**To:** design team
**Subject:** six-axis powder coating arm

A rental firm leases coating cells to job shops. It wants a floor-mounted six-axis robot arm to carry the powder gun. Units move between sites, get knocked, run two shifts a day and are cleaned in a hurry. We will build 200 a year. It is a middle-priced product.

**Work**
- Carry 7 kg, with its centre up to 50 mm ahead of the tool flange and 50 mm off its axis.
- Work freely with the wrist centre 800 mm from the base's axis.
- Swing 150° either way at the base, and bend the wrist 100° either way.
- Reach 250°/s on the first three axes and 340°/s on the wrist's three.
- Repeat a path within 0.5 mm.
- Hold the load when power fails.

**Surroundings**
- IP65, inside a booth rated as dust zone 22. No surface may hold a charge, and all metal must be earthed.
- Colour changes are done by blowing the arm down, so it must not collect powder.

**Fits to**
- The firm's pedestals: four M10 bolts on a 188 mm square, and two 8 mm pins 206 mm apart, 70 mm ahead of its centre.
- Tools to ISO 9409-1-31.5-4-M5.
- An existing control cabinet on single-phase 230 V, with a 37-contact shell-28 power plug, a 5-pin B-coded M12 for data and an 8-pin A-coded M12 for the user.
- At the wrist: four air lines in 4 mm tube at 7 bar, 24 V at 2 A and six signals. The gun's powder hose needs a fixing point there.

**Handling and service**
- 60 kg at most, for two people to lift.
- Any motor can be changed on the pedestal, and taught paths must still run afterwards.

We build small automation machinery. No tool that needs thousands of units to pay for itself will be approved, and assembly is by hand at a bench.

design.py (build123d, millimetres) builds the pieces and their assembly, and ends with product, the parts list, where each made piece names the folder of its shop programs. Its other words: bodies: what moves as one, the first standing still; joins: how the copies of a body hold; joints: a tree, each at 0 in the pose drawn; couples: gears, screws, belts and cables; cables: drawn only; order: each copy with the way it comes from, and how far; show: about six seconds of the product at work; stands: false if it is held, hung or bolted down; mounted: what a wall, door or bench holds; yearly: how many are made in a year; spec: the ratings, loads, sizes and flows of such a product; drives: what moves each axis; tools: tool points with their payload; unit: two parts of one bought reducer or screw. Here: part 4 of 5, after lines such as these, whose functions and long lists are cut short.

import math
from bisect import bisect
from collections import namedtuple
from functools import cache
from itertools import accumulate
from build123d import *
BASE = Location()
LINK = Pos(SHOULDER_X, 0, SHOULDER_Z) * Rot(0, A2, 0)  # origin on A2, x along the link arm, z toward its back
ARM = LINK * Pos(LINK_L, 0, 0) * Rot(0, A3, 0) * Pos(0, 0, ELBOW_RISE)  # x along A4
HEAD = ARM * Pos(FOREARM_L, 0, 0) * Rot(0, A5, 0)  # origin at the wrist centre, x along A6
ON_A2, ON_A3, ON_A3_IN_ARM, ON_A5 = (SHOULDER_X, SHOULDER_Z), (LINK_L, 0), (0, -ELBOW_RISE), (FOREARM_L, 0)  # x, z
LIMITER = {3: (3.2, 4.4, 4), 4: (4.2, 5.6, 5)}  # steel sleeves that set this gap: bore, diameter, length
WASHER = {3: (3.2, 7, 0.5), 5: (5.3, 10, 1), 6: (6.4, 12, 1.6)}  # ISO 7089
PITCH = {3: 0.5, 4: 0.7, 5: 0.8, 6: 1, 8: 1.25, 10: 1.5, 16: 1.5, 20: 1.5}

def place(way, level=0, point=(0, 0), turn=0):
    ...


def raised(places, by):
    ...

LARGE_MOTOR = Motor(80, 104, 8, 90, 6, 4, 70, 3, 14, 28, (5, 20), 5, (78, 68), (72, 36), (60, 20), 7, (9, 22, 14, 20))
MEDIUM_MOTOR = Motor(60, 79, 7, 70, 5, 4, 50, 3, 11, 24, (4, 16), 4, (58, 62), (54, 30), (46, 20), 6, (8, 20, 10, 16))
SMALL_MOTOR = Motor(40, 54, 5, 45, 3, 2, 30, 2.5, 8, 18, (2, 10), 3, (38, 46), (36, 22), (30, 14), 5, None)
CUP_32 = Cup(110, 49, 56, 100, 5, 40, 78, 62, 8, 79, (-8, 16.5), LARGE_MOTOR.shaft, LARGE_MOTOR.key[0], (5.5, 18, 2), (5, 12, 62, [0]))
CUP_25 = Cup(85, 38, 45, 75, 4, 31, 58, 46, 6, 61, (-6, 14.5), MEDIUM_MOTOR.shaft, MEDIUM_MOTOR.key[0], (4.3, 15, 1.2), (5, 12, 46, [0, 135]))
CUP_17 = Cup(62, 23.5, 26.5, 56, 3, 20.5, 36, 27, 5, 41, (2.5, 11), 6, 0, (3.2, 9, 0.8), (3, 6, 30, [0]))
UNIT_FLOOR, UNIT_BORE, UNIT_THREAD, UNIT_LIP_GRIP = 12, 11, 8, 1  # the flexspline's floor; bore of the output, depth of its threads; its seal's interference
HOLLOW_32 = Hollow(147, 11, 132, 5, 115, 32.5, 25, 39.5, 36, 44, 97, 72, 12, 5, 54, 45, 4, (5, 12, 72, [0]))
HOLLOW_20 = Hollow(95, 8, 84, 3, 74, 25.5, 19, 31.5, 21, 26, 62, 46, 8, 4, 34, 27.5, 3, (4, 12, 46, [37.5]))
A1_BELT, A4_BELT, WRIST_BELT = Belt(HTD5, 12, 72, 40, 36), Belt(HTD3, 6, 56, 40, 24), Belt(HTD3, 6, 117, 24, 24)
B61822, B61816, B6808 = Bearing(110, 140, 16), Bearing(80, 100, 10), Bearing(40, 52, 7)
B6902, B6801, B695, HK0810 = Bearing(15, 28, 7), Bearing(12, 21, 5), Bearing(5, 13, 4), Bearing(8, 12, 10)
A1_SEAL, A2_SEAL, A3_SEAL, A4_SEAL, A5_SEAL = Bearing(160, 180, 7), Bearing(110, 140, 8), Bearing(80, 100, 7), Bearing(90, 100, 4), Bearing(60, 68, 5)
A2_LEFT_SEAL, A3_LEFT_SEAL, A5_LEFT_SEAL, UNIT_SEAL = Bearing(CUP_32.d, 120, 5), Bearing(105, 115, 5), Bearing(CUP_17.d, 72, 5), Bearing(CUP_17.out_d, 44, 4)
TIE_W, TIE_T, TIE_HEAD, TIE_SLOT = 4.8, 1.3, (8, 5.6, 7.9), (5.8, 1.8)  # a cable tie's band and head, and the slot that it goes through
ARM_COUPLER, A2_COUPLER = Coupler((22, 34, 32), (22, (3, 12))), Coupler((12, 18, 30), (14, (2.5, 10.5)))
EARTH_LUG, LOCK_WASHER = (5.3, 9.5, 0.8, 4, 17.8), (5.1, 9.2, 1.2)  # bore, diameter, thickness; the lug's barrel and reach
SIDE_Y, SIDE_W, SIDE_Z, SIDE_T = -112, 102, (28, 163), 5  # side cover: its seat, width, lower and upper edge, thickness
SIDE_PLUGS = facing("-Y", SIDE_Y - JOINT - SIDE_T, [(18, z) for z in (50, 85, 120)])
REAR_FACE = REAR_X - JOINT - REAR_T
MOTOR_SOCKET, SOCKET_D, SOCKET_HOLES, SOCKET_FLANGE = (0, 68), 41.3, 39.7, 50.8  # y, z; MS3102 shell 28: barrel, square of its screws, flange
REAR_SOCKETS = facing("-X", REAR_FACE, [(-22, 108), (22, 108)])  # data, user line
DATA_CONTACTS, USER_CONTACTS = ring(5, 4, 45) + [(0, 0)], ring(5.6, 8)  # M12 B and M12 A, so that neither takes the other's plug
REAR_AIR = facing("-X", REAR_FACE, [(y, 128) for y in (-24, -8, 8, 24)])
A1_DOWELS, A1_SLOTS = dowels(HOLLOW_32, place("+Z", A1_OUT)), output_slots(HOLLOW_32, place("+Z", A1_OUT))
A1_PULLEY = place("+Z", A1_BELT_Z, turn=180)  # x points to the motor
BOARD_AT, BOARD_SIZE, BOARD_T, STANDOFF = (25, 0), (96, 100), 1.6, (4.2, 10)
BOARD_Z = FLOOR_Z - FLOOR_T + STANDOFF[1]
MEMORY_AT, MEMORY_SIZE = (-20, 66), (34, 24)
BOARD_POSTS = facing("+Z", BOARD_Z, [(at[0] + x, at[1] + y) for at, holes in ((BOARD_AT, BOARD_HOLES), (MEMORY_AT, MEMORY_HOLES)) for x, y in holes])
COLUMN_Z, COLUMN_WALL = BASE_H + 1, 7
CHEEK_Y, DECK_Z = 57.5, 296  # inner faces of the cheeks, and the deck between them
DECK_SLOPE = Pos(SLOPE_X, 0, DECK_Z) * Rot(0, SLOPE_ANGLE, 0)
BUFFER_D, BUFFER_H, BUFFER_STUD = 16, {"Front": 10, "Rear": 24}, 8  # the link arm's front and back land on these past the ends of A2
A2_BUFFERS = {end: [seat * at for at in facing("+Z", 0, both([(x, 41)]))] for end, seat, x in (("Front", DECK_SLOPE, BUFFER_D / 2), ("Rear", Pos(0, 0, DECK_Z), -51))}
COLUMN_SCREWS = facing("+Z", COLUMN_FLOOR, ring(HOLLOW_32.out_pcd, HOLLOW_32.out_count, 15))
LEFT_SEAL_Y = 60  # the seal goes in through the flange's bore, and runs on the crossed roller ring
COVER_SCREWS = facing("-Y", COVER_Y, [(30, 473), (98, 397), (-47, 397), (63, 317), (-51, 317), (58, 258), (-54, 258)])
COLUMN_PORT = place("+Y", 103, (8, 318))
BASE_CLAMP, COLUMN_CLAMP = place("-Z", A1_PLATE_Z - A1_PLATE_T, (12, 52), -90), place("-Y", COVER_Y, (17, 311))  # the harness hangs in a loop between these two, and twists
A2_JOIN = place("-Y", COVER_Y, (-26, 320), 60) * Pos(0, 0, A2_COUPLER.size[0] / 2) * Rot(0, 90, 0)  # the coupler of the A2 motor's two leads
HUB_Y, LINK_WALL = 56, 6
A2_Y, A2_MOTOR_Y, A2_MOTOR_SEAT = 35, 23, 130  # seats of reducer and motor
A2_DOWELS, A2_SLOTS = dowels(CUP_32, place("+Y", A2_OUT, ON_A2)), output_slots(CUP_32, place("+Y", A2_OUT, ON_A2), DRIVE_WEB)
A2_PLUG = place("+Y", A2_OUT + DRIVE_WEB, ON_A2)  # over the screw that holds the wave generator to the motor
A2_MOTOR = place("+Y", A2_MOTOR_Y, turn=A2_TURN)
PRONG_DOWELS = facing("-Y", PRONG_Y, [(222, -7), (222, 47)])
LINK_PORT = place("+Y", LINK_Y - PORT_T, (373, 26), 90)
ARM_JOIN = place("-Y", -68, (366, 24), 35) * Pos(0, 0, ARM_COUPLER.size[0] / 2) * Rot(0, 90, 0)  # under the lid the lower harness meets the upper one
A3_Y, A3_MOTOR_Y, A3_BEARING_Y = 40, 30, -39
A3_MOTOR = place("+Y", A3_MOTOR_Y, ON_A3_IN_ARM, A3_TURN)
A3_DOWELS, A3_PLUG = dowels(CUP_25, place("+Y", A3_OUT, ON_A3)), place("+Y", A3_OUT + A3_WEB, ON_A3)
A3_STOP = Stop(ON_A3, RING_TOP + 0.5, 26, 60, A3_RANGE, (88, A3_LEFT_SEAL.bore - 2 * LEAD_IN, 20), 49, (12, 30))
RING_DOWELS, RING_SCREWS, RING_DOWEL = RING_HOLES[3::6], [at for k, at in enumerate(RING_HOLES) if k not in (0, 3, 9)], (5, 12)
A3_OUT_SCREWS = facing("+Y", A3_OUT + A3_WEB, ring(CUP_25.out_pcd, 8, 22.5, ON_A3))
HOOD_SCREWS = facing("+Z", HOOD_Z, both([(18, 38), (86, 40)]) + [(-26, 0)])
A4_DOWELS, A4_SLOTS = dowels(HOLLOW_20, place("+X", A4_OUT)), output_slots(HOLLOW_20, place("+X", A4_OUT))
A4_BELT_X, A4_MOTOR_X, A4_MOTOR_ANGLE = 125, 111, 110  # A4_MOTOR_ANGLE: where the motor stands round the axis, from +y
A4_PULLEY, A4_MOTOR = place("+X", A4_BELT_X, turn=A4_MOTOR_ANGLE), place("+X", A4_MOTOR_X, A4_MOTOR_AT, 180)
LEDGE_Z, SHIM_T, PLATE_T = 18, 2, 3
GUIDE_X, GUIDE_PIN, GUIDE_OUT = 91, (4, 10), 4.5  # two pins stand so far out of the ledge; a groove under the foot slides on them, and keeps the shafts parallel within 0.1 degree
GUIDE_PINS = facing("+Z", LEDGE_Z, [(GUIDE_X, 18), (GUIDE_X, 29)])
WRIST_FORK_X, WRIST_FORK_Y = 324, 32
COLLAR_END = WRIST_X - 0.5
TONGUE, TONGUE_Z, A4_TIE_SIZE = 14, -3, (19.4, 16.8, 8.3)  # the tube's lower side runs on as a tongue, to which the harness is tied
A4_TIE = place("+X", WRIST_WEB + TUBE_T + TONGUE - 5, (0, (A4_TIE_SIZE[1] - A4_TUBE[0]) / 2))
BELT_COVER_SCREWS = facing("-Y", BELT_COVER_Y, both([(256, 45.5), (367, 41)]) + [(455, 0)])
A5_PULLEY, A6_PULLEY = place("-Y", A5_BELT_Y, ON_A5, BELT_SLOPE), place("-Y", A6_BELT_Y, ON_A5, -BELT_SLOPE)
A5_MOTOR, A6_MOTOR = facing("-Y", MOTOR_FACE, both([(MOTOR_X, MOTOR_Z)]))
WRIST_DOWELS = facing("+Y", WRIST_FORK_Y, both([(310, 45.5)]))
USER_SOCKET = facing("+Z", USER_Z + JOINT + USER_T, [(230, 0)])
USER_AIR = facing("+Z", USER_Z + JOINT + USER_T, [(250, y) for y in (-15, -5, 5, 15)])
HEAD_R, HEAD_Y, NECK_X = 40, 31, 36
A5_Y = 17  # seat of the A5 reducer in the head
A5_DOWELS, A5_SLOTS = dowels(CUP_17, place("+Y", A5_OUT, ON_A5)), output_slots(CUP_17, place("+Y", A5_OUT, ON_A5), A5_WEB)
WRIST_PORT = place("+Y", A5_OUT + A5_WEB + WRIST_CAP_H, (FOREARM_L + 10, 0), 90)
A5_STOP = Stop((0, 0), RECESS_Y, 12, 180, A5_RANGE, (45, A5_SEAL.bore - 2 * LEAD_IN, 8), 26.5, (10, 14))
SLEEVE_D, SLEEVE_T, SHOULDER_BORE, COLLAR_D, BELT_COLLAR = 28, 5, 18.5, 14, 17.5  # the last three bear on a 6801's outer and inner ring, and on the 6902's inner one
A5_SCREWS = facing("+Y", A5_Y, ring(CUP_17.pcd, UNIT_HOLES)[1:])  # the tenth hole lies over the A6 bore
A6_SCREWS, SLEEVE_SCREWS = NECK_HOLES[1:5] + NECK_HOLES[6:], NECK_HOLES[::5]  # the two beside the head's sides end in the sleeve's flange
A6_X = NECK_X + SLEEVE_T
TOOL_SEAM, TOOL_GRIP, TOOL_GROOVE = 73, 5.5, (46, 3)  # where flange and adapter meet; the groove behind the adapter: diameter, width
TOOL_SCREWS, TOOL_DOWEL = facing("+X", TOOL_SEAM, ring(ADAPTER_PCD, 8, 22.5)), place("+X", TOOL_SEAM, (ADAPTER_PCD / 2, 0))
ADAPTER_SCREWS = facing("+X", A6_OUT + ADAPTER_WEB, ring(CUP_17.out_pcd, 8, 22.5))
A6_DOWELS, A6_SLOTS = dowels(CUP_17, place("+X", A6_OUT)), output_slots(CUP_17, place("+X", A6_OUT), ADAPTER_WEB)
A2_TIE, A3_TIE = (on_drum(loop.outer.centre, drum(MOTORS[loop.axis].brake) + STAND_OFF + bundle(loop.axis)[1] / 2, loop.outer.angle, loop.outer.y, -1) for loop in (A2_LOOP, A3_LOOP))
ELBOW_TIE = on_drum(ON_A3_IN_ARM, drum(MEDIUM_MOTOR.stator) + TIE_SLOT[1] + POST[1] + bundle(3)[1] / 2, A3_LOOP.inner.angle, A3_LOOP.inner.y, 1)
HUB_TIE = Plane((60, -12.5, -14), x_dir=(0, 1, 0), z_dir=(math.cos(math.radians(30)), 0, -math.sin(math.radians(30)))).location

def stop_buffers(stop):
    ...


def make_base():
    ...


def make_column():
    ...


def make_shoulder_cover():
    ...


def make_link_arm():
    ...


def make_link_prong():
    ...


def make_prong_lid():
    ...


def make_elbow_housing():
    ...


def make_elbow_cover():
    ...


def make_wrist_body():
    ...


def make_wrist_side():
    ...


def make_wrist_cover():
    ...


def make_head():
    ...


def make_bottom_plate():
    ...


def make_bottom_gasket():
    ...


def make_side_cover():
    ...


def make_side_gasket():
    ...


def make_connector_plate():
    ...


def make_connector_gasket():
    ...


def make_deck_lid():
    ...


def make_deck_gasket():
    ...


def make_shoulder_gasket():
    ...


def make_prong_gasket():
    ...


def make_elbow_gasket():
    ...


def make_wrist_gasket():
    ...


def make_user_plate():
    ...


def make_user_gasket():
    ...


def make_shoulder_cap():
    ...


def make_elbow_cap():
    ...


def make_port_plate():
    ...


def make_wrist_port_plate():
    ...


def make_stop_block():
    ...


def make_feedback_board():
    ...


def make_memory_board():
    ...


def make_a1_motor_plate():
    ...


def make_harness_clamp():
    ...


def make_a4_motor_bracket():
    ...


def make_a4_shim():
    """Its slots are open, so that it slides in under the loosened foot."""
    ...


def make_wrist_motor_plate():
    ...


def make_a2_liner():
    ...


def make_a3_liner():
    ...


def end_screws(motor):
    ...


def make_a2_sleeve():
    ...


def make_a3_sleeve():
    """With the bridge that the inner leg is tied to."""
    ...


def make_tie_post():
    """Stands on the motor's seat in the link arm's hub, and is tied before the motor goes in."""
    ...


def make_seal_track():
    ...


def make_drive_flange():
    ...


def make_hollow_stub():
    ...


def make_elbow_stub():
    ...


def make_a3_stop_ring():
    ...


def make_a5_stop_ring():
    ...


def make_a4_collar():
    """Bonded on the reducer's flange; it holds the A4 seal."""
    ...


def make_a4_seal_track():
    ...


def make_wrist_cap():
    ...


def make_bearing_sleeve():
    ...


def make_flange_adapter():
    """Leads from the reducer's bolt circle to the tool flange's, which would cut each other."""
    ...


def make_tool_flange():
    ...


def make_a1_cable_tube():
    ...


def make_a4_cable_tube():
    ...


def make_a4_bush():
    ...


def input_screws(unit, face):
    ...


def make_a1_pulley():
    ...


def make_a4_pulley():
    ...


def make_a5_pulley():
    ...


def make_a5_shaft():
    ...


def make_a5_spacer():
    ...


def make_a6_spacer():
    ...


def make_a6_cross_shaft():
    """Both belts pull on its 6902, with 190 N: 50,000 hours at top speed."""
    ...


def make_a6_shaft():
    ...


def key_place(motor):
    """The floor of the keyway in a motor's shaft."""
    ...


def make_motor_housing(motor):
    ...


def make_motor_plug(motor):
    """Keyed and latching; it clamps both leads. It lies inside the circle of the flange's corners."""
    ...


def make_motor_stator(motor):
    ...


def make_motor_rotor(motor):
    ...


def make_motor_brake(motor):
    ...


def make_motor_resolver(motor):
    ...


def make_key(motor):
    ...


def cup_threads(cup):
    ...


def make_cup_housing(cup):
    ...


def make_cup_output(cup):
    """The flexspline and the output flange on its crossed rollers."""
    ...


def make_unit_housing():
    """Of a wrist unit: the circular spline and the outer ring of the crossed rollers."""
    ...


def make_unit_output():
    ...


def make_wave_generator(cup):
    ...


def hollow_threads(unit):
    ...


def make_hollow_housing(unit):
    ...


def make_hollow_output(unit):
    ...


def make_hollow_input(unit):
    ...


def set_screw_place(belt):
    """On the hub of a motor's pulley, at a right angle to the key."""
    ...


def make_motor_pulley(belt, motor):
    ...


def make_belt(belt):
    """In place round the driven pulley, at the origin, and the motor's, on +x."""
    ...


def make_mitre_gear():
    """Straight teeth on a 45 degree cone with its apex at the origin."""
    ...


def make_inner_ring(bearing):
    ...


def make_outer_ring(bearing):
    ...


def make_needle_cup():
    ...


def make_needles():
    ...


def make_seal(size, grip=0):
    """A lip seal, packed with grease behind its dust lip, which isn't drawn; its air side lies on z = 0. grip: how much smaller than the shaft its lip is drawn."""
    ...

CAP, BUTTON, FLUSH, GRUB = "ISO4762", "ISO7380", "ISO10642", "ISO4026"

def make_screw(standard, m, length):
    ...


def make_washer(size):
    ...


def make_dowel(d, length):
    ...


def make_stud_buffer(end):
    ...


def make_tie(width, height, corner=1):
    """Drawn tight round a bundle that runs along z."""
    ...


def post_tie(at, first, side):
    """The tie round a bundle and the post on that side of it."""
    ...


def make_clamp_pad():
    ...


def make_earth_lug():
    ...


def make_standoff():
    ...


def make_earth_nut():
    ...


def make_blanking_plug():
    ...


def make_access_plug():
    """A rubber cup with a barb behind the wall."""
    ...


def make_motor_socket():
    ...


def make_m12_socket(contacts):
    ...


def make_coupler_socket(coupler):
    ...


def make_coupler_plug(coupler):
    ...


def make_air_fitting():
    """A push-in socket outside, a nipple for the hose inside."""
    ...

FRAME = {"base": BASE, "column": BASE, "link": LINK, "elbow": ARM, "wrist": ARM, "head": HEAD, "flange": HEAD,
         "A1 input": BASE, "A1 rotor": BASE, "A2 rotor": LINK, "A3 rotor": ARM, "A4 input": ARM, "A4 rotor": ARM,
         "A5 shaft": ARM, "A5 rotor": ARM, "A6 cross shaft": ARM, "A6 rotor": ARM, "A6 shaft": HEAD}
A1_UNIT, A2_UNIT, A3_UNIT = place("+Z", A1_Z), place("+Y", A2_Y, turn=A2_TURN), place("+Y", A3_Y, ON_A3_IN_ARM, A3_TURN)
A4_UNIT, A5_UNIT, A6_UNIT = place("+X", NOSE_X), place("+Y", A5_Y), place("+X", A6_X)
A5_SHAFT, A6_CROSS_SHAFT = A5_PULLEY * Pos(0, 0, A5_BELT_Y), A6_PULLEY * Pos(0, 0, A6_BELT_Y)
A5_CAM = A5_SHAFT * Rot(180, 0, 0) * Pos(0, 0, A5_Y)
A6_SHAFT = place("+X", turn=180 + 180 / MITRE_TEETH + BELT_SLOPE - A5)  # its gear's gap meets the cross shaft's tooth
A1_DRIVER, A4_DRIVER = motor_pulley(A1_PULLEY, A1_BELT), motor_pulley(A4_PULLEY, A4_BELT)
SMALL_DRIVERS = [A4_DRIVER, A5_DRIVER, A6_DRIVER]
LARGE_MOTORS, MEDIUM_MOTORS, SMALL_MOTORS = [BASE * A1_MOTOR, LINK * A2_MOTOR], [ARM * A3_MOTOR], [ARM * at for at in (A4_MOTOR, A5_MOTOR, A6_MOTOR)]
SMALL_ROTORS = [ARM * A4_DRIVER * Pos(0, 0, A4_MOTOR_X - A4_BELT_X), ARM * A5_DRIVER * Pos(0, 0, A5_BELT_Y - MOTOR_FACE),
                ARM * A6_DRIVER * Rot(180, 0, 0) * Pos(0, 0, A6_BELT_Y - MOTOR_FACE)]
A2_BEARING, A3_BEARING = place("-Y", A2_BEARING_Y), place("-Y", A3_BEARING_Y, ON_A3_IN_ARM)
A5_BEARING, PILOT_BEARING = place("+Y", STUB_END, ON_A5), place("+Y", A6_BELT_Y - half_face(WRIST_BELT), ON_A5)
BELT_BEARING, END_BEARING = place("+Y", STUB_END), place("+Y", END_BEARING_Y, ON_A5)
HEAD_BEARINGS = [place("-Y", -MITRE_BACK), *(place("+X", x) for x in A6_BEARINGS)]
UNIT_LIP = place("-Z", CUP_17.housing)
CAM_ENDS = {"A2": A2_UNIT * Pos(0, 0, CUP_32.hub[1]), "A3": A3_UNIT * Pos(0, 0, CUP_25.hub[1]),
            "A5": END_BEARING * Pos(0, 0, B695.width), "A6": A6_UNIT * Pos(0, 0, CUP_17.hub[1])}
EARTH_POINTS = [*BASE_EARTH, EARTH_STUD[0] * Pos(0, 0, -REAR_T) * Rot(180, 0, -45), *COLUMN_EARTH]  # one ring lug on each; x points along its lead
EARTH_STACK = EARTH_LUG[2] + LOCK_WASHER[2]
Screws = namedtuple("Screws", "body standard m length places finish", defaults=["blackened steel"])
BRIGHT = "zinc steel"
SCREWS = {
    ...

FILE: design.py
    "A5 reducer screw": Screws("head", CAP, 3, 30, raised(A5_SCREWS, CUP_17.grip)),
    "A5 cam screw": Screws("A5 shaft", CAP, 3, 6, raised([CAM_ENDS["A5"]], WASHER[3][2])),
    "A6 reducer screw": Screws("head", CAP, 3, 30, raised(A6_SCREWS, SLEEVE_T + CUP_17.grip)),
    "A6 sleeve screw": Screws("head", CAP, 3, 25, raised(SLEEVE_SCREWS, SLEEVE_T + CUP_17.grip)),
    "A6 cam screw": Screws("A6 shaft", CAP, 3, 6, raised([CAM_ENDS["A6"]], CUP_17.washer[2])),
    "Adapter screw": Screws("flange", CAP, 5, 10, ADAPTER_SCREWS),
    "Tool flange screw": Screws("flange", CAP, 3, 10, raised(TOOL_SCREWS, TOOL_GRIP)),
}


def screws(name):
    s = SCREWS[name]
    return [FRAME[s.body] * at * make_screw(s.standard, s.m, s.length) for at in s.places]


if __name__ == "__main__":
    assembly = Compound(children=[
        BASE * make_base(),  # Base-1
        BASE * make_stop_block(),  # Stop block-1
        BASE * make_bottom_plate(),  # Bottom plate-1
        BASE * make_bottom_gasket(),  # Bottom gasket-1
        BASE * make_side_cover(),  # Side cover-1
        BASE * make_side_gasket(),  # Side gasket-1
        BASE * make_connector_plate(),  # Connector plate-1
        BASE * make_connector_gasket(),  # Connector gasket-1
        BASE * make_a1_motor_plate(),  # A1 motor plate-1
        *[at * make_harness_clamp() for at in (BASE_CLAMP, COLUMN_CLAMP)],  # Harness clamp
        *[at * make_clamp_pad() for at in (BASE_CLAMP, COLUMN_CLAMP)],  # Clamp pad
        Pos(*BOARD_AT, BOARD_Z) * make_feedback_board(),  # Feedback board-1
        Pos(*MEMORY_AT, BOARD_Z) * make_memory_board(),  # Memory board-1
        *[at * make_standoff() for at in raised(BOARD_POSTS, -STANDOFF[1])],  # Standoff
        *[at * make_blanking_plug() for at in SIDE_PLUGS + [A2_PLUG, LINK * A3_PLUG]],  # Blanking plug
        place("-X", REAR_FACE, MOTOR_SOCKET) * make_motor_socket(),  # Motor socket-1
        *[at * make_earth_lug() for at in EARTH_POINTS],  # Earth lug
        *[at * make_washer(LOCK_WASHER) for at in raised(EARTH_POINTS, EARTH_LUG[2])],  # Lock washer
        EARTH_POINTS[1] * Pos(0, 0, EARTH_STACK) * make_earth_nut(),  # Earth nut-1
        REAR_SOCKETS[0] * make_m12_socket(DATA_CONTACTS),  # Data socket-1
        *[at * make_m12_socket(USER_CONTACTS) for at in (REAR_SOCKETS[1], ARM * USER_SOCKET[0])],  # Signal socket
        *[at * make_air_fitting() for at in REAR_AIR + [ARM * at for at in USER_AIR]],  # Air fitting

        *[at * make_motor_housing(LARGE_MOTOR) for at in LARGE_MOTORS],  # Large motor housing
        *[at * make_motor_stator(LARGE_MOTOR) for at in LARGE_MOTORS],  # Large motor stator
        *[at * make_motor_rotor(LARGE_MOTOR) for at in LARGE_MOTORS],  # Large motor rotor
        *[at * make_motor_brake(LARGE_MOTOR) for at in LARGE_MOTORS],  # Large motor brake
        *[at * make_motor_resolver(LARGE_MOTOR) for at in LARGE_MOTORS],  # Large motor resolver
        *[at * make_motor_plug(LARGE_MOTOR) for at in LARGE_MOTORS],  # Large motor plug
        *[at * key_place(LARGE_MOTOR) * make_key(LARGE_MOTOR) for at in LARGE_MOTORS],  # Large key
        *[at * make_motor_housing(MEDIUM_MOTOR) for at in MEDIUM_MOTORS],  # Medium motor housing
        *[at * make_motor_stator(MEDIUM_MOTOR) for at in MEDIUM_MOTORS],  # Medium motor stator
        *[at * make_motor_rotor(MEDIUM_MOTOR) for at in MEDIUM_MOTORS],  # Medium motor rotor
        *[at * make_motor_brake(MEDIUM_MOTOR) for at in MEDIUM_MOTORS],  # Medium motor brake
        *[at * make_motor_resolver(MEDIUM_MOTOR) for at in MEDIUM_MOTORS],  # Medium motor resolver
        *[at * make_motor_plug(MEDIUM_MOTOR) for at in MEDIUM_MOTORS],  # Medium motor plug
        *[at * key_place(MEDIUM_MOTOR) * make_key(MEDIUM_MOTOR) for at in MEDIUM_MOTORS],  # Medium key
        *[at * make_motor_housing(SMALL_MOTOR) for at in SMALL_MOTORS],  # Small motor housing
        *[at * make_motor_stator(SMALL_MOTOR) for at in SMALL_MOTORS],  # Small motor stator
        *[at * make_motor_rotor(SMALL_MOTOR) for at in SMALL_ROTORS],  # Small motor rotor
        *[at * make_motor_brake(SMALL_MOTOR) for at in SMALL_MOTORS],  # Small motor brake
        *[at * make_motor_resolver(SMALL_MOTOR) for at in SMALL_MOTORS],  # Small motor resolver
        *[at * key_place(SMALL_MOTOR) * make_key(SMALL_MOTOR) for at in SMALL_ROTORS],  # Small key
        A1_DRIVER * make_motor_pulley(A1_BELT, LARGE_MOTOR),  # Large motor pulley-1
        *[ARM * at * make_motor_pulley(WRIST_BELT, SMALL_MOTOR) for at in SMALL_DRIVERS],  # Small motor pulley
        *[at * make_dowel(*CUP_32.dowel[:2]) for at in raised(A1_DOWELS + A2_DOWELS + [LINK * at for at in A3_DOWELS], -CUP_32.dowel[1] / 2)],  # Output dowel
        *[ARM * at * make_dowel(*HOLLOW_20.dowel[:2]) for at in raised(A4_DOWELS, -HOLLOW_20.dowel[1] / 2)],  # A4 dowel
        *[at * make_dowel(*CUP_17.dowel[:2]) for at in raised([ARM * A5_DOWELS[0], HEAD * A6_DOWELS[0], HEAD * TOOL_DOWEL], -CUP_17.dowel[1] / 2)],  # Small dowel

        A1_UNIT * make_hollow_housing(HOLLOW_32),  # A1 reducer housing-1
        A1_UNIT * make_hollow_output(HOLLOW_32),  # A1 reducer output-1
        A1_UNIT * make_hollow_input(HOLLOW_32),  # A1 reducer input-1
        A1_PULLEY * make_a1_pulley(),  # A1 pulley-1
        A1_PULLEY * make_belt(A1_BELT),  # A1 belt-1
        Pos(0, 0, COLUMN_Z) * make_seal(A1_SEAL),  # A1 seal-1
        BASE * make_seal_track(),  # Seal track-1
        BASE * make_column(),  # Column-1
        *[at * make_washer(WASHER[5]) for at in COLUMN_SCREWS],  # Column washer
        *[at * make_stud_buffer("Front") for at in A2_BUFFERS["Front"]],  # Front buffer
        *[at * make_stud_buffer("Rear") for at in A2_BUFFERS["Rear"]],  # Rear buffer
        BASE * make_a1_cable_tube(),  # A1 cable tube-1
        BASE * make_deck_lid(),  # Deck lid-1
        BASE * make_deck_gasket(),  # Deck gasket-1
        place("+Y", LEFT_SEAL_Y, ON_A2) * make_seal(A2_LEFT_SEAL),  # A2 left seal-1
        A2_JOIN * make_coupler_socket(A2_COUPLER),  # A2 coupler socket-1
        A2_JOIN * make_coupler_plug(A2_COUPLER),  # A2 coupler plug-1
        BASE * make_drive_flange(),  # Drive flange-1
        BASE * make_shoulder_cap(),  # Shoulder cap-1
        BASE * make_hollow_stub(),  # Hollow stub-1
        BASE * make_a2_liner(),  # A2 liner-1
        post_tie(A2_TIE, 2, 1),  # Large tie-1
        BASE * make_shoulder_cover(),  # Shoulder cover-1
        *[at * make_washer(LIMITER[4]) for at in COVER_SCREWS],  # Large limiter
        BASE * make_shoulder_gasket(),  # Shoulder gasket-1
        *[at * make_port_plate() for at in (COLUMN_PORT, LINK * LINK_PORT)],  # Port plate

        LINK * A2_UNIT * make_cup_housing(CUP_32),  # A2 reducer housing-1
        place("+Y", A2_Y, ON_A2) * make_cup_output(CUP_32),  # A2 reducer output-1
        LINK * A2_UNIT * make_wave_generator(CUP_32),  # A2 wave generator-1
        LINK * CAM_ENDS["A2"] * make_washer(CUP_32.washer),  # A2 cam washer-1
        LINK * A2_BEARING * make_outer_ring(B61822),  # A2 bearing outer ring-1
        LINK * A2_BEARING * make_inner_ring(B61822),  # A2 bearing inner ring-1
        LINK * place("+Y", -HUB_Y) * make_seal(A2_SEAL),  # A2 seal-1
        LINK * make_link_arm(),  # Link arm-1
        LINK * make_link_prong(),  # Link prong-1
        LINK * make_prong_lid(),  # Prong lid-1
        LINK * make_prong_gasket(),  # Prong gasket-1
        LINK * make_elbow_cap(),  # Elbow cap-1
        *[LINK * at * make_dowel(6, 16) for at in raised(PRONG_DOWELS, -9.5)],  # Prong dowel
        LINK * A2_MOTOR * make_a2_sleeve(),  # A2 sleeve-1
        LINK * make_tie_post(),  # Tie post-1
        LINK * make_elbow_stub(),  # Elbow stub-1
        LINK * make_a3_liner(),  # A3 liner-1
        LINK * place("+Y", CHEEK_Y, ON_A3) * make_seal(A3_LEFT_SEAL),  # A3 left seal-1
        LINK * ARM_JOIN * make_coupler_socket(ARM_COUPLER),  # Arm coupler socket-1
        LINK * ARM_JOIN * make_coupler_plug(ARM_COUPLER),  # Arm coupler plug-1
        *[LINK * at * make_washer(WASHER[6]) for at in A3_OUT_SCREWS],  # A3 output washer
        *[LINK * at * make_dowel(*A3_STOP.buffer) for at in raised(stop_buffers(A3_STOP), -A3_STOP.buffer[1])],  # A3 buffer
        *[post_tie(at, 3, side) for at, side in ((LINK * HUB_TIE, -1), (LINK * A3_TIE, 1), (ARM * ELBOW_TIE, -1))],  # Medium tie

        ARM * A3_UNIT * make_cup_housing(CUP_25),  # A3 reducer housing-1
        LINK * place("+Y", A3_Y, ON_A3) * make_cup_output(CUP_25),  # A3 reducer output-1
        ARM * A3_UNIT * make_wave_generator(CUP_25),  # A3 wave generator-1
        ARM * CAM_ENDS["A3"] * make_washer(CUP_25.washer),  # A3 cam washer-1
        ARM * A3_BEARING * make_outer_ring(B61816),  # A3 bearing outer ring-1
        ARM * A3_BEARING * make_inner_ring(B61816),  # A3 bearing inner ring-1
        ARM * place("+Y", -HUB_Y, ON_A3_IN_ARM) * make_seal(A3_SEAL),  # A3 seal-1
        ARM * make_elbow_housing(),  # Elbow housing-1
        ARM * make_elbow_cover(),  # Elbow cover-1
        ARM * make_elbow_gasket(),  # Elbow gasket-1
        *[ARM * at * make_washer(LIMITER[3]) for at in HOOD_SCREWS + BELT_COVER_SCREWS],  # Small limiter
        ARM * A3_MOTOR * make_a3_sleeve(),  # A3 sleeve-1
        ARM * make_a3_stop_ring(),  # A3 stop ring-1
        *[ARM * at * make_dowel(*RING_DOWEL) for at in raised(RING_DOWELS, -RING_DOWEL[1] / 2)],  # Ring dowel

        ARM * A4_UNIT * make_hollow_housing(HOLLOW_20),  # A4 reducer housing-1
        ARM * A4_UNIT * make_hollow_output(HOLLOW_20),  # A4 reducer output-1
        ARM * A4_UNIT * Rot(0, 0, A4_MOTOR_ANGLE) * make_hollow_input(HOLLOW_20),  # A4 reducer input-1
        ARM * A4_PULLEY * make_a4_pulley(),  # A4 pulley-1
        ARM * A4_PULLEY * make_belt(A4_BELT),  # A4 belt-1
        ARM * make_a4_motor_bracket(),  # A4 motor bracket-1
        ARM * make_a4_shim(),  # A4 shim-1
        *[ARM * at * make_dowel(*GUIDE_PIN) for at in raised(GUIDE_PINS, GUIDE_OUT - GUIDE_PIN[1])],  # Guide pin
        ARM * make_a4_collar(),  # A4 collar-1
        ARM * place("-X", COLLAR_END) * make_seal(A4_SEAL),  # A4 seal-1
        ARM * make_a4_seal_track(),  # A4 seal track-1
        ARM * make_a4_cable_tube(),  # A4 cable tube-1
        ARM * make_a4_bush(),  # A4 bush-1
        ARM * A4_TIE * make_tie(*A4_TIE_SIZE),  # Small tie-1
        ARM * make_wrist_body(),  # Wrist body-1
        ARM * make_wrist_side(),  # Wrist side-1
        ARM * make_wrist_cover(),  # Wrist cover-1
        ARM * make_wrist_gasket(),  # Wrist gasket-1
        ARM * make_wrist_cap(),  # Wrist cap-1
        ARM * WRIST_PORT * make_wrist_port_plate(),  # Wrist port plate-1
        ARM * make_user_plate(),  # User plate-1
        ARM * make_user_gasket(),  # User gasket-1
        ARM * place("+X", WRIST_FORK_X) * make_access_plug(),  # Access plug-1
        *[ARM * at * make_dowel(4, 12) for at in raised(WRIST_DOWELS, -6.5)],  # Wrist dowel
        *[ARM * at * make_wrist_motor_plate() for at in (A5_MOTOR, A6_MOTOR * Pos(0, 0, PLATE_T) * Rot(180, 0, 0))],  # Wrist motor plate
        *[ARM * at * make_belt(WRIST_BELT) for at in (A5_PULLEY, A6_PULLEY)],  # Wrist belt
        ARM * make_a5_stop_ring(),  # A5 stop ring-1
        ARM * place("+Y", WRIST_FORK_Y, ON_A5) * make_seal(A5_LEFT_SEAL),  # A5 left seal-1

        HEAD * A5_UNIT * make_unit_housing(),  # A5 reducer housing-1
        HEAD * A5_UNIT * UNIT_LIP * make_seal(UNIT_SEAL, UNIT_LIP_GRIP),  # A5 reducer seal-1
        ARM * place("+Y", A5_Y, ON_A5) * make_unit_output(),  # A5 reducer output-1
        ARM * A5_CAM * make_wave_generator(CUP_17),  # A5 wave generator-1
        ARM * A5_SHAFT * make_a5_shaft(),  # A5 shaft-1
        ARM * A5_PULLEY * make_a5_pulley(),  # A5 pulley-1
        ARM * A5_CAM * Pos(0, 0, CUP_17.hub[1]) * make_a5_spacer(),  # A5 spacer-1
        ARM * END_BEARING * make_outer_ring(B695),  # End bearing outer ring-1
        ARM * END_BEARING * make_inner_ring(B695),  # End bearing inner ring-1
        ARM * CAM_ENDS["A5"] * make_washer(WASHER[3]),  # End washer-1
        ARM * A5_BEARING * make_outer_ring(B6808),  # A5 bearing outer ring-1
        ARM * A5_BEARING * make_inner_ring(B6808),  # A5 bearing inner ring-1
        ARM * PILOT_BEARING * make_needle_cup(),  # Pilot bearing cup-1
        ARM * PILOT_BEARING * make_needles(),  # Pilot bearing needles-1
        HEAD * make_head(),  # Head-1
        HEAD * place("+Y", -HEAD_Y) * make_seal(A5_SEAL),  # A5 seal-1
        *[HEAD * at * make_dowel(*A5_STOP.buffer) for at in raised(stop_buffers(A5_STOP), -A5_STOP.buffer[1])],  # A5 buffer
        HEAD * BELT_BEARING * make_outer_ring(B6902),  # Belt bearing outer ring-1
        HEAD * BELT_BEARING * make_inner_ring(B6902),  # Belt bearing inner ring-1
        *[HEAD * at * make_outer_ring(B6801) for at in HEAD_BEARINGS],  # Head bearing outer ring
        *[HEAD * at * make_inner_ring(B6801) for at in HEAD_BEARINGS],  # Head bearing inner ring
        ARM * A6_CROSS_SHAFT * make_a6_cross_shaft(),  # A6 cross shaft-1
        *[at * make_mitre_gear() for at in (ARM * A6_CROSS_SHAFT, HEAD * A6_SHAFT)],  # Mitre gear
        HEAD * A6_SHAFT * make_a6_shaft(),  # A6 shaft-1
        HEAD * HEAD_BEARINGS[1] * Pos(0, 0, B6801.width) * make_a6_spacer(),  # A6 spacer-1
        HEAD * make_bearing_sleeve(),  # Bearing sleeve-1
        HEAD * A6_UNIT * make_unit_housing(),  # A6 reducer housing-1
        HEAD * A6_UNIT * UNIT_LIP * make_seal(UNIT_SEAL, UNIT_LIP_GRIP),  # A6 reducer seal-1
        HEAD * A6_UNIT * make_unit_output(),  # A6 reducer output-1
        HEAD * A6_SHAFT * Pos(0, 0, A6_X) * make_wave_generator(CUP_17),  # A6 wave generator-1
        HEAD * CAM_ENDS["A6"] * make_washer(CUP_17.washer),  # Wrist cam washer-1
        HEAD * make_flange_adapter(),  # Flange adapter-1
        HEAD * make_tool_flange(),  # Tool flange-1

        *screws("A1 reducer screw"),  # A1 reducer screw
        *screws("A1 pulley screw"),  # A1 pulley screw
        *screws("A1 motor screw"),  # A1 motor screw
        *screws("A1 set screw"),  # A1 set screw
        *screws("A1 plate screw"),  # A1 plate screw
        *screws("Base clamp screw"),  # Base clamp screw
        *screws("Stop screw"),  # Stop screw
        *screws("Board screw"),  # Board screw
        *screws("Bottom screw"),  # Bottom screw
        *screws("Side cover screw"),  # Side cover screw
        *screws("Connector plate screw"),  # Connector plate screw
        *screws("Socket screw"),  # Socket screw
        *screws("Earth screw"),  # Earth screw
        *screws("Base earth screw"),  # Base earth screw
        *screws("Column screw"),  # Column screw
        *screws("A1 tube screw"),  # A1 tube screw
        *screws("Deck screw"),  # Deck screw
        *screws("A2 output screw"),  # A2 output screw
        *screws("Drive flange screw"),  # Drive flange screw
        *screws("Shoulder cap screw"),  # Shoulder cap screw
        *screws("Stub screw"),  # Stub screw
        *screws("A2 liner screw"),  # A2 liner screw
        *screws("Shoulder cover screw"),  # Shoulder cover screw
        *screws("Column clamp screw"),  # Column clamp screw
        *screws("A2 coupler screw"),  # A2 coupler screw
        *screws("Column earth screw"),  # Column earth screw
        *screws("Column port screw"),  # Column port screw
        *screws("A2 reducer screw"),  # A2 reducer screw
        *screws("A2 motor screw"),  # A2 motor screw
        *screws("A2 cam screw"),  # A2 cam screw
        *screws("A2 sleeve screw"),  # A2 sleeve screw
        *screws("Post screw"),  # Post screw
        *screws("A3 output screw"),  # A3 output screw
        *screws("Elbow stub screw"),  # Elbow stub screw
        *screws("A3 liner screw"),  # A3 liner screw
        *screws("Arm coupler screw"),  # Arm coupler screw
        *screws("Elbow cap screw"),  # Elbow cap screw
        *screws("Prong bolt"),  # Prong bolt
        *screws("Prong screw"),  # Prong screw
        *screws("Prong lid screw"),  # Prong lid screw
        *screws("Link port screw"),  # Link port screw
        *screws("A3 reducer screw"),  # A3 reducer screw
        *screws("A3 motor screw"),  # A3 motor screw
        *screws("A3 cam screw"),  # A3 cam screw
        *screws("A3 sleeve screw"),  # A3 sleeve screw
        *screws("A3 ring screw"),  # A3 ring screw
        *screws("A4 reducer screw"),  # A4 reducer screw
        *screws("A4 pulley screw"),  # A4 pulley screw
        *screws("A4 motor screw"),  # A4 motor screw
        *screws("A4 set screw"),  # A4 set screw
        *screws("Bracket screw"),  # Bracket screw
        *screws("Elbow cover screw"),  # Elbow cover screw
        *screws("Wrist screw"),  # Wrist screw
        *screws("A4 tube screw"),  # A4 tube screw
        *screws("A5 motor screw"),  # A5 motor screw
        *screws("A6 motor screw"),  # A6 motor screw
        *screws("A5 set screw"),  # A5 set screw
        *screws("A6 set screw"),  # A6 set screw
        *screws("Wrist plate screw"),  # Wrist plate screw
        *screws("Wrist side screw"),  # Wrist side screw
        *screws("A5 ring screw"),  # A5 ring screw
        *screws("A5 output screw"),  # A5 output screw
        *screws("Wrist cap screw"),  # Wrist cap screw
        *screws("Wrist port screw"),  # Wrist port screw
        *screws("Wrist cover screw"),  # Wrist cover screw
        *screws("User plate screw"),  # User plate screw
        *screws("A5 reducer screw"),  # A5 reducer screw
        *screws("A5 cam screw"),  # A5 cam screw
        *screws("A6 reducer screw"),  # A6 reducer screw
        *screws("A6 sleeve screw"),  # A6 sleeve screw
        *screws("A6 cam screw"),  # A6 cam screw
        *screws("Adapter screw"),  # Adapter screw
        *screws("Tool flange screw"),  # Tool flange screw
    ])


# ================================================================ product
def xyz(v):
    return [round(c, 4) + 0 for c in v]


def one(*names):
    return [f"{name}-1" for name in names]


def many(name, *numbers):
    return [f"{name}-{n}" for n in numbers]


def each(name, places, before=0):
    return many(name, *range(before + 1, before + len(places) + 1))


def every(name):
    return each(name, SCREWS[name].places)


def threads(places, m, depth, male=False):
    return [{"male": male, "d": m, "pitch": PITCH[m], "from": xyz(at.position), "to": xyz((at * Pos(0, 0, -depth)).position)} for at in places]


def made(name, material, finish):
    return {name: {"folder": name.lower().replace(" ", "_"), "material": material, "finish": finish}}


def bought(name, title, material, finish, grams, **more):
    return {name: {"bought": title, "material": material, "finish": finish, "grams": grams, **more}}


MOTOR_PARTS = {"housing": ("aluminium", "black paint", 0.11), "stator": ("copper", "copper", 0.31), "rotor": ("steel", "bright steel", 0.23),
               "brake": ("steel", "grey steel", 0.28), "resolver": ("aluminium", "black plastic", 0.07)}  # with their shares of the mass


def motor_pieces(size, motor, title, grams):
    pieces = {}
    for part, (material, finish, share) in MOTOR_PARTS.items():
        pieces |= bought(f"{size} motor {part}", title, material, finish, round(share * grams))
    pieces[f"{size} motor rotor"]["threads"] = threads([Pos(0, 0, motor.reach)], motor.end, 2.5 * motor.end)
    if motor.box:
        pieces[f"{size} motor resolver"]["threads"] = threads(end_screws(motor), 3, 6)
        pieces |= bought(f"{size} motor plug", title, "PBT-GF30", "black plastic", 6)
    width, length = motor.key
    return pieces | bought(f"{size} key", f"parallel key DIN6885 A {width} x {width} x {length}, steel C45", "steel C45", "bright steel", round(width**2 * length * 0.0075, 1))


def cup_pieces(axis, cup, title, grams, finish="grey steel", depth=None):
    return (bought(f"{axis} reducer housing", title, "alloy steel", finish, round(0.55 * grams))
            | bought(f"{axis} reducer output", title, "bearing steel", "bright steel", round(0.32 * grams), threads=threads(cup_threads(cup), cup.out_screw, depth or 2 * cup.out_screw + 1))
            | bought(f"{axis} wave generator", title, "alloy steel", "bright steel", round(0.13 * grams)))


def unit_pieces(axis, title, finish):
    return cup_pieces(axis, CUP_17, title, 460, finish, UNIT_THREAD) | bought(f"{axis} reducer seal", title, "rubber", "black rubber", 3)


def hollow_pieces(axis, unit, title, grams):
    return (bought(f"{axis} reducer housing", title, "alloy steel", "grey steel", grams[0])
            | bought(f"{axis} reducer output", title, "bearing steel", "bright steel", grams[1], threads=threads(hollow_threads(unit), unit.out_screw, 2 * unit.out_screw))
            | bought(f"{axis} reducer input", title, "alloy steel", "bright steel", grams[2], threads=threads(input_screws(unit, -unit.end), unit.in_screw, unit.end - unit.depth - 0.4)))


def bearing_pieces(name, title, grams):
    return bought(f"{name} outer ring", title, "bearing steel", "bright steel", 0.6 * grams) | bought(f"{name} inner ring", title, "bearing steel", "bright steel", 0.4 * grams)


def seal_piece(name, size, kind, grams):
    return bought(name, "rotary shaft seal {} x {} x {}, {}, nbr".format(*size, kind), "rubber", "black rubber", grams)


def coupler_pieces(name, title, grams):
    return bought(f"{name} socket", title, "PBT-GF30", "black plastic", grams / 2) | bought(f"{name} plug", title, "PBT-GF30", "grey plastic", grams / 2)


def belt_piece(name, belt, grams):
    title = f"timing belt round-tooth {belt.form.pitch} mm, {belt.width} wide, endless, {belt.teeth * belt.form.pitch} long, {belt.teeth} teeth"
    return bought(name, title, "rubber", "black rubber", grams, flexible=True)


def pulley_piece(name, belt, motor, grams):
    title = f"timing pulley HTD {belt.form.pitch}M, {belt.driver} teeth, {belt.width} mm belt, bore {motor.shaft}, keyway"
    return bought(name, title, "aluminium 6061", "aluminium", grams, threads=threads([set_screw_place(belt)], belt.form.screw, (belt.form.hub[0] - motor.shaft) / 2))


PAINT = "#141414 paint"  # antistatic, so that the nylon shells drain through their steel sleeves and screws
MADE = {
    ("aluminium A356", PAINT): ["Base", "Column", "Link arm", "Link prong", "Elbow housing", "Wrist body", "Wrist side", "Head"],
    ("PA12", PAINT): ["Shoulder cover", "Elbow cover", "Wrist cover"],
    ("PA12", "white plastic"): ["A1 cable tube", "Harness clamp", "A2 liner", "A2 sleeve", "A3 liner", "A3 sleeve", "Tie post"],
    ("aluminium 6061-T6", PAINT): ["A4 collar", "Wrist cap", "Bearing sleeve"],
    ("aluminium 6061-T6", "aluminium"): ["A1 pulley", "A4 pulley", "A4 motor bracket"],
    ("acetal (POM)", "white plastic"): ["A4 cable tube", "A4 bush"],
    ("aluminium 5052-H32", "aluminium"): ["A4 shim"],
    ("aluminium 5052-H32", PAINT): ["Bottom plate", "Side cover", "Prong lid", "Connector plate", "Deck lid", "Shoulder cap", "Elbow cap", "User plate"],
    ("mild steel S235", BRIGHT): ["A1 motor plate", "Wrist motor plate"],
    ("steel C45", BRIGHT): ["Stop block"],
    ("steel C45", "blackened steel"): ["Seal track", "Drive flange", "Hollow stub", "Elbow stub", "A3 stop ring", "A4 seal track", "A5 stop ring", "Flange adapter", "Tool flange",
                                       "A5 pulley", "A5 spacer", "A6 cross shaft", "A6 shaft", "A6 spacer"],
    ("case-hardening steel 16MnCr5", "bright steel"): ["A5 shaft"],
    ("stainless steel 304", "stainless steel"): ["Port plate", "Wrist port plate"],
    ("rubber NBR", "black rubber"): [f"{name} gasket" for name in ("Side", "Connector", "Prong", "User")],
    ("foam", "black rubber"): [f"{name} gasket" for name in ("Bottom", "Deck", "Shoulder", "Elbow", "Wrist")],
    ("FR4", "green"): ["Feedback board", "Memory board"],
}
PIECES = (
    {name: entry for kind, names in MADE.items() for n in names for name, entry in made(n, *kind).items()}
    | {name: {"bought": f"{s.standard} M{s.m}x{s.length}", "finish": s.finish} for name, s in SCREWS.items()}
    | motor_pieces("Large", LARGE_MOTOR, "AC servo motor 80 mm, 230 V 1 kW, 2.4 N m at 4000 rpm, 6000 rpm at most, with 24 V brake of 4 N m, resolver and winding thermistor", 3200)
    | motor_pieces("Medium", MEDIUM_MOTOR, "AC servo motor 60 mm, 230 V 600 W, 1.27 N m at 4500 rpm, 6000 rpm at most, with 24 V brake of 2 N m, resolver and winding thermistor", 1600)
    | motor_pieces("Small", SMALL_MOTOR, "AC servo motor 40 mm, 230 V 150 W, 0.32 N m at 4500 rpm, 6000 rpm at most, with 24 V brake of 0.5 N m, resolver and winding thermistor", 500)
    | hollow_pieces("A1", HOLLOW_32, "strain wave reducer with 36 mm hollow shaft, size 32, 80 to 1, 118 N m, 4800 rpm at most", (3060, 900, 400))
    | hollow_pieces("A4", HOLLOW_20, "strain wave reducer with 21 mm hollow shaft, size 20, 50 to 1, 25 N m", (938, 276, 120))
    | cup_pieces("A2", CUP_32, "strain wave reducer, flangeless: cup set 32 of 110 mm with crossed roller ring, 100 to 1, 178 N m, 4800 rpm at most", 2600)
    | cup_pieces("A3", CUP_25, "strain wave reducer, flangeless: cup set 25 of 85 mm with crossed roller ring, 80 to 1, 82 N m, 5600 rpm at most", 1200)
    | unit_pieces("A5", "strain wave reducer, flat unit 17 of 62 mm with crossed rollers, sealed, 80 to 1, 16 N m", "grey steel")
    | unit_pieces("A6", "strain wave reducer, flat unit 17 of 62 mm with crossed rollers, sealed, 50 to 1, 11 N m", "black paint")
    | bearing_pieces("A2 bearing", "thin section bearing 110 x 140 x 16, radial, sealed, 28 kN", 500)
    | bearing_pieces("A3 bearing", "thin section bearing 80 x 100 x 10, radial, sealed, 15 kN", 150)
    | bearing_pieces("A5 bearing", "thin section bearing 40 x 52 x 7, radial, sealed, 4.5 kN", 33)
    | bearing_pieces("Belt bearing", "deep groove ball bearing 15 x 28 x 7, 6902-2RS C3, with lip seals, 4.3 kN", 16)  # it also keeps the gears' grease from the belts
    | bearing_pieces("Head bearing", "deep groove ball bearing 12 x 21 x 5, 6801-2RS C3, with lip seals, 1.9 kN", 6)
    | bearing_pieces("End bearing", "deep groove ball bearing 5 x 13 x 4, 695-2RS C3, with lip seals, 1.1 kN", 2.3)
    | {name: entry for part in ("cup", "needles")
       for name, entry in bought(f"Pilot bearing {part}", "drawn cup needle bearing 8 x 12 x 10, HK0810-RS, with lip seal, 2.4 kN", "bearing steel", "bright steel", 1.5).items()}
    | belt_piece("A1 belt", A1_BELT, 14) | belt_piece("A4 belt", A4_BELT, 2.3) | belt_piece("Wrist belt", WRIST_BELT, 4.7)
    | pulley_piece("Large motor pulley", A1_BELT, LARGE_MOTOR, 85) | pulley_piece("Small motor pulley", WRIST_BELT, SMALL_MOTOR, 9)
    | bought("Mitre gear", "mitre gear module 1, 24 teeth, hardened, bore 12 with flat", "alloy steel", "bright steel", 12)
    | seal_piece("A1 seal", A1_SEAL, "type AS", 85) | seal_piece("A2 seal", A2_SEAL, "type AS", 90) | seal_piece("A3 seal", A3_SEAL, "type AS", 45)
    | seal_piece("A2 left seal", A2_LEFT_SEAL, "slim", 17) | seal_piece("A3 left seal", A3_LEFT_SEAL, "slim", 16) | seal_piece("A4 seal", A4_SEAL, "slim", 11)
    | seal_piece("A5 seal", A5_SEAL, "slim", 8) | seal_piece("A5 left seal", A5_LEFT_SEAL, "slim", 10)
    | {name: entry for name_, cup, grams in (("A2 cam washer", CUP_32, 3.6), ("A3 cam washer", CUP_25, 1.5), ("Wrist cam washer", CUP_17, 0.4))
       for name, entry in bought(name_, "large washer {} x {} x {}".format(*cup.washer), "mild steel S235", BRIGHT, grams).items()}
    | {"Earth nut": {"bought": "ISO4032 M5"}, "Standoff": {"bought": "STANDOFF M3x10"},
       "Prong dowel": {"bought": "ISO2338 6x16"}, "Wrist dowel": {"bought": "ISO2338 4x12"}, "Column washer": {"bought": "ISO7089 M5"}, "A3 output washer": {"bought": "ISO7089 M6"},
       "End washer": {"bought": "ISO7089 M3"}}
    | {name: {"bought": "ISO2338 {}x{}".format(*size)}
       for name, size in (("Output dowel", CUP_32.dowel), ("A4 dowel", HOLLOW_20.dowel), ("Small dowel", CUP_17.dowel), ("Ring dowel", RING_DOWEL), ("Guide pin", GUIDE_PIN))}
    | {name: entry for axis, stop, grams in (("A3", A3_STOP, 4), ("A5", A5_STOP, 1.3))
       for name, entry in bought(f"{axis} buffer", "polyurethane buffer rod {} x {}, 95 Shore A".format(*stop.buffer), "rubber", "black rubber", grams).items()}
    | {name: entry for end, high in BUFFER_H.items()
       for name, entry in bought(f"{end} buffer", f"polyurethane buffer {BUFFER_D} x {high}, 90 Shore A, stud M6 x {BUFFER_STUD}", "rubber", "black rubber", 4 + high / 4,
                                 threads=threads([Location()], 6, BUFFER_STUD, True)).items()}
    | {name: entry for size, m, grams in (("Large", 4, 0.4), ("Small", 3, 0.2))
       for name, entry in bought(f"{size} limiter", "compression limiter sleeve {} x {} x {}, steel".format(*LIMITER[m]), "mild steel S235", BRIGHT, grams).items()}
    | {name: entry for size in ("Large", "Medium", "Small")
       for name, entry in bought(f"{size} tie", f"cable tie {TIE_W} x 200, nylon, 220 N", "PA6", "black plastic", 1, flexible=True).items()}
    | bought("Clamp pad", "self-adhesive EPDM sponge pad, 6 thick", "foam", "black rubber", 0.2)
    | bought("Earth lug", "uninsulated crimp ring lug M5, 1.5 mm2", "copper", "tin", 0.8)
    | bought("Lock washer", "spring lock washer M5, DIN 127 B, {} x {} x {}".format(*LOCK_WASHER), "spring steel", BRIGHT, 0.4)
    | bought("Blanking plug", "blanking plug M20x1.5 with O-ring, hexagon socket 8", "brass", "nickel", 25, threads=threads([Location()], 20, SIDE_T, True))
    | bought("Access plug", "rubber blanking plug for a 55 mm hole", "rubber", "black rubber", 8)
    | bought("Motor socket", "circular power connector MS3102 28-21P, 37 pins, flange socket, 500 V, 13 A", "aluminium", "nickel", 110)
    | bought("Data socket", "circular connector M12 B, 5 pins, panel, M16 front mount, 60 V, 4 A", "brass", "nickel", 24, threads=threads([Location()], 16, 9, True))
    | bought("Signal socket", "circular connector M12 A, 8 pins, panel, M16 front mount, 30 V, 2 A", "brass", "nickel", 24, threads=threads([Location()], 16, 9, True))
    | coupler_pieces("A2 coupler", "in-line hybrid connector, latching: 6 contacts 500 V 11 A, 8 screened signal contacts", 10)
    | coupler_pieces("Arm coupler", "in-line modular connector, latching: 24 contacts 500 V 7 A, 40 screened signal contacts 2 A, 4 air contacts 10 bar", 44)
    | bought("Air fitting", "push-in bulkhead fitting M5, 4 mm tube, with hose nipple, 10 bar", "brass", "nickel", 2.4, threads=threads([Location()], 5, 5, True))
)


def stator(size, n):
    return [f"{size} motor {part}-{n}" for part in (*MOTOR_PARTS, "plug") if part != "rotor" and f"{size} motor {part}" in PIECES]


def rotor(size, n):
    return [f"{size} motor rotor-{n}", f"{size} key-{n}"]


COVER_LIMITERS, HOOD_LIMITERS, BELT_LIMITERS = each("Large limiter", COVER_SCREWS), each("Small limiter", HOOD_SCREWS), each("Small limiter", BELT_COVER_SCREWS, len(HOOD_SCREWS))
COLUMN_WASHERS, A3_WASHERS, DECK_BUFFERS = each("Column washer", COLUMN_SCREWS), each("A3 output washer", A3_OUT_SCREWS), many("Front buffer", 1, 2) + many("Rear buffer", 1, 2)
BODIES = {
    "base": one("Base"),
    "column": one("Column", "A1 reducer output", "A1 seal", "A1 cable tube", "Deck lid", "Deck gasket", "Drive flange", "Shoulder cap", "Hollow stub", "Shoulder cover",
                  "Shoulder gasket", "Port plate", "A2 reducer output", "A2 bearing inner ring", "A2 liner", "Large tie", "A2 left seal", "A2 coupler socket", "A2 coupler plug")
    + many("Harness clamp", 2) + many("Clamp pad", 2)
    + many("Output dowel", 1, 2) + many("Blanking plug", 4) + many("Earth lug", 3) + many("Lock washer", 3) + COLUMN_WASHERS + COVER_LIMITERS + DECK_BUFFERS,
    "link": one("Link arm", "Link prong", "Prong lid", "Prong gasket", "Elbow cap", "A2 reducer housing", "A2 bearing outer ring", "A2 seal", "A3 reducer output",
                "A3 bearing inner ring", "A2 sleeve", "Tie post", "Elbow stub", "A3 liner", "A3 left seal", "Arm coupler socket", "Arm coupler plug")
    + many("Port plate", 2) + many("Prong dowel", 1, 2) + stator("Large", 2)
    + many("Output dowel", 3, 4) + many("Blanking plug", 5) + many("A3 buffer", 1, 2) + many("Medium tie", 1, 2) + A3_WASHERS,
    "elbow": one("Elbow housing", "Elbow cover", "Elbow gasket", "A3 reducer housing", "A3 bearing outer ring", "A3 seal", "A4 reducer housing", "A4 belt", "A4 motor bracket",
                 "A4 shim", "A4 collar", "A4 seal", "A3 sleeve", "A3 stop ring") + many("Ring dowel", 1, 2) + many("Guide pin", 1, 2)
    + stator("Medium", 1) + stator("Small", 1) + many("Medium tie", 3) + HOOD_LIMITERS,
    "wrist": one("Wrist body", "Wrist side", "Wrist cover", "Wrist gasket", "Wrist cap", "Wrist port plate", "User plate", "User gasket", "Access plug", "A4 reducer output",
                 "A4 seal track", "A4 cable tube", "A4 bush", "A5 reducer output", "A5 stop ring", "A5 left seal", "A5 bearing outer ring", "End bearing outer ring",
                 "A4 dowel", "Small dowel", "Small tie") + many("Wrist dowel", 1, 2) + many("Wrist motor plate", 1, 2)
    + many("Wrist belt", 1, 2) + BELT_LIMITERS + many("Signal socket", 2) + many("Air fitting", 5, 6, 7, 8) + stator("Small", 2) + stator("Small", 3),
    "head": one("Head", "Bearing sleeve", "A5 reducer housing", "A5 reducer seal", "A5 seal", "A5 bearing inner ring", "Belt bearing outer ring", "A6 reducer housing", "A6 reducer seal")
    + many("Head bearing outer ring", 1, 2, 3) + many("A5 buffer", 1, 2),
    "flange": one("Tool flange", "Flange adapter", "A6 reducer output") + many("Small dowel", 2, 3),
    "A1 input": one("A1 reducer input", "A1 pulley"),
    "A1 rotor": rotor("Large", 1) + one("Large motor pulley"),
    "A2 rotor": rotor("Large", 2) + one("A2 wave generator", "A2 cam washer"),
    "A3 rotor": rotor("Medium", 1) + one("A3 wave generator", "A3 cam washer"),
    "A4 input": one("A4 reducer input", "A4 pulley"),
    "A4 rotor": rotor("Small", 1) + many("Small motor pulley", 1),
    "A5 shaft": one("A5 shaft", "A5 pulley", "A5 wave generator", "A5 spacer", "End bearing inner ring", "End washer"),
    "A5 rotor": rotor("Small", 2) + many("Small motor pulley", 2),
    "A6 shaft": one("A6 shaft", "A6 spacer", "A6 wave generator", "Wrist cam washer") + many("Mitre gear", 2) + many("Head bearing inner ring", 2, 3),
    "A6 cross shaft": one("A6 cross shaft", "Mitre gear", "Belt bearing inner ring", "Head bearing inner ring", "Pilot bearing cup", "Pilot bearing needles"),
    "A6 rotor": rotor("Small", 3) + many("Small motor pulley", 3),
}
PRESSED = [  # no ball bearing of the wrist is tight on both rings, and none is pressed through its balls
    ("A1 seal-1", "Column-1"), ("A2 seal-1", "Link arm-1"), ("A2 left seal-1", "Column-1"), ("A3 seal-1", "Elbow housing-1"), ("A3 left seal-1", "Link arm-1"),
    ("A4 seal-1", "A4 collar-1"), ("A5 seal-1", "Head-1"), ("A5 left seal-1", "Wrist side-1"), ("Access plug-1", "Wrist body-1"), ("A4 bush-1", "A4 cable tube-1"),
    ("A2 bearing outer ring-1", "Link arm-1"), ("A2 bearing inner ring-1", "Hollow stub-1"), ("A3 bearing outer ring-1", "Elbow housing-1"), ("A3 bearing inner ring-1", "Elbow stub-1"),
    ("A5 bearing inner ring-1", "Head-1"), ("Belt bearing inner ring-1", "A6 cross shaft-1"), ("Pilot bearing cup-1", "A6 cross shaft-1"),
    ("A5 pulley-1", "A5 shaft-1"), *zip(many("Head bearing inner ring", 1, 2, 3), one("A6 cross shaft", "A6 shaft", "A6 shaft")),
    *((f"{pin}-{n}", f"{piece}-1") for n in (1, 2) for pin, piece in (("Prong dowel", "Link arm"), ("Wrist dowel", "Wrist body"), ("Ring dowel", "Elbow housing"),
                                                                      ("Guide pin", "Elbow housing"), ("A3 buffer", "Link arm"), ("A5 buffer", "Head"))),
    *((f"Standoff-{n + 1}", "Bottom plate-1") for n in range(len(BOARD_POSTS))), ("Small dowel-3", "Flange adapter-1"),
    *zip(many("Output dowel", 1, 2, 3, 4) + one("A4 dowel") + many("Small dowel", 1, 2), [f"A{axis} reducer output-1" for axis in (1, 2, 3, 3, 4, 5, 6)]),
]
GLUED = [("Mitre gear-1", "A6 cross shaft-1"), ("Mitre gear-2", "A6 shaft-1"), ("Seal track-1", "Base-1"), ("A4 seal track-1", "Wrist body-1"), ("A4 collar-1", "A4 reducer housing-1"),
         ("A5 bearing outer ring-1", "A5 stop ring-1"), ("Belt bearing outer ring-1", "Head-1"), ("End bearing outer ring-1", "Wrist side-1"),
         *zip(many("Head bearing outer ring", 1, 2, 3), one("Head", "Bearing sleeve", "Bearing sleeve")), *zip(many("Clamp pad", 1, 2), many("Harness clamp", 1, 2)),
         *((copy, f"{name} cover-1") for name, copies in (("Shoulder", COVER_LIMITERS), ("Elbow", HOOD_LIMITERS), ("Wrist", BELT_LIMITERS)) for copy in copies)]
TIED = [("Large tie-1", "A2 liner-1"), *zip(many("Medium tie", 1, 2, 3), one("Tie post", "A3 liner", "A3 sleeve")), ("Small tie-1", "A4 cable tube-1")]


def hinge(name, on, moves, at, span=None):
    """A hinge about the z axis of a place in the moving body's frame."""
    axis = Plane(FRAME[moves] * at)
    return {"name": name, "type": "hinge", "on": on, "moves": moves, "at": xyz(axis.origin), "axis": xyz(axis.z_dir)} | ({"range": span} if span else {})


def put(copies, frame, way, travel=250):
    """A step of the assembly: the copies come from that way of the frame."""
    return {"put": copies, "from": xyz(Plane(frame * place(way)).z_dir), "travel": travel}


def steer(copies, frame, *moves):
    """A step with several straight moves in that frame, counted from the copies' place outward."""
    return {"put": copies, "path": [xyz((frame * Pos(move)).position - frame.position) for move in moves]}


def screw_in(*names):
    return [put(every(name), FRAME[SCREWS[name].body] * SCREWS[name].places[0], "+Z") for name in names]


def group(name, first, *steps):
    return {"group": name, "steps": [{"put": first}, *steps]}


def reducer(axis):
    return one(*(name for part in ("reducer housing", "reducer output", "reducer input", "wave generator", "reducer seal") if (name := f"{axis} {part}") in PIECES))


def coupler(name):
    return one(f"{name} coupler socket", f"{name} coupler plug")


def rings(name, n=1):
    return [f"{name} outer ring-{n}", f"{name} inner ring-{n}"]


def motor_group(axis, size, n, at, *steps):
    """A motor with its key, and what else is fitted to it on the bench."""
    return group(f"{axis} motor", stator(size, n) + rotor(size, n)[:1], put(rotor(size, n)[1:], at, "+X", 60), *steps)


def small_motor_group(axis, n, mount):
    at = SMALL_ROTORS[n - 1]
    return motor_group(axis, "Small", n, at, put(many("Small motor pulley", n), at, "+Z"), *screw_in(f"{axis} set screw"), put([mount], at, "+Z"), *screw_in(f"{axis} motor screw"))


def closed(frame, way, name, cover, *screws_):
    return [put(one(f"{name} gasket"), frame, way), put([cover], frame, way), *screw_in(*screws_)]


def shell(frame, way, name, limiters):
    """A nylon cover gets its steel sleeves on the bench."""
    return [group(f"{name} cover", one(f"{name} cover"), put(limiters, frame, way)), *closed(frame, way, name, f"@{name} cover", f"{name} cover screw")]


def earthed(n, *fastener):
    return [put(many(name, n), EARTH_POINTS[n - 1], "+Z") for name in ("Earth lug", "Lock washer")] + list(fastener)


def tied(*ties):
    return {"put": list(ties), "in_place": "tied"}


ORDER = [
    {"put": one("Base")}, put(one("Seal track"), BASE, "+Z"), *earthed(1, *screw_in("Base earth screw")),
    group("A1 reducer", reducer("A1"), put(one("A1 pulley"), BASE, "-Z"), *screw_in("A1 pulley screw"), put(many("Output dowel", 1), BASE, "+Z")),
    put(["@A1 reducer"], BASE, "+Z"), *screw_in("A1 reducer screw"),
    motor_group("A1", "Large", 1, LARGE_MOTORS[0], put(one("Large motor pulley"), BASE, "+Z"), *screw_in("A1 set screw"), put(one("A1 motor plate"), BASE, "+Z"), *screw_in("A1 motor screw")),
    put(["@A1 motor"], BASE, "-Z"), {"put": one("A1 belt"), "in_place": "wound"}, *screw_in("A1 plate screw"),
    put(one("Stop block"), BASE, "+Z"), *screw_in("Stop screw"),

    group("column", one("Column"), put(one("A1 seal"), BASE, "-Z"), put(many("Port plate", 1), BASE, "+Y"), *screw_in("Column port screw")),
    put(["@column"], BASE, "+Z"), put(COLUMN_WASHERS, BASE, "+Z"), *screw_in("Column screw"), put(one("A1 cable tube"), BASE, "+Z", 400), *screw_in("A1 tube screw"),
    *closed(BASE, "+Z", "Deck", "Deck lid-1", "Deck screw"), put(many("Front buffer", 1, 2), DECK_SLOPE, "+Z"), put(many("Rear buffer", 1, 2), BASE, "+Z"),

    group("link arm", one("Link arm"), put(one("Tie post"), LINK, "-Y"), *screw_in("Post screw"), put(rings("A2 bearing"), LINK, "-Y"), put(one("A2 seal"), LINK, "-Y"),
          put(many("Prong dowel", 1, 2) + many("A3 buffer", 1, 2), LINK, "-Y"), put(one("A3 left seal"), LINK, "-Y"), put(many("Port plate", 2), LINK, "+Y"), *screw_in("Link port screw")),

    group("A2 reducer", reducer("A2"), put(many("Output dowel", 2), LINK, "+Y")),
    # The stub goes in next, and carries the link arm; reducer and motor then need one hand each
    put(["@link arm"], BASE, "+Z"), put(one("Hollow stub"), BASE, "-Y"), *screw_in("Stub screw"), put(["@A2 reducer"], LINK, "+Y"), *screw_in("A2 reducer screw"),
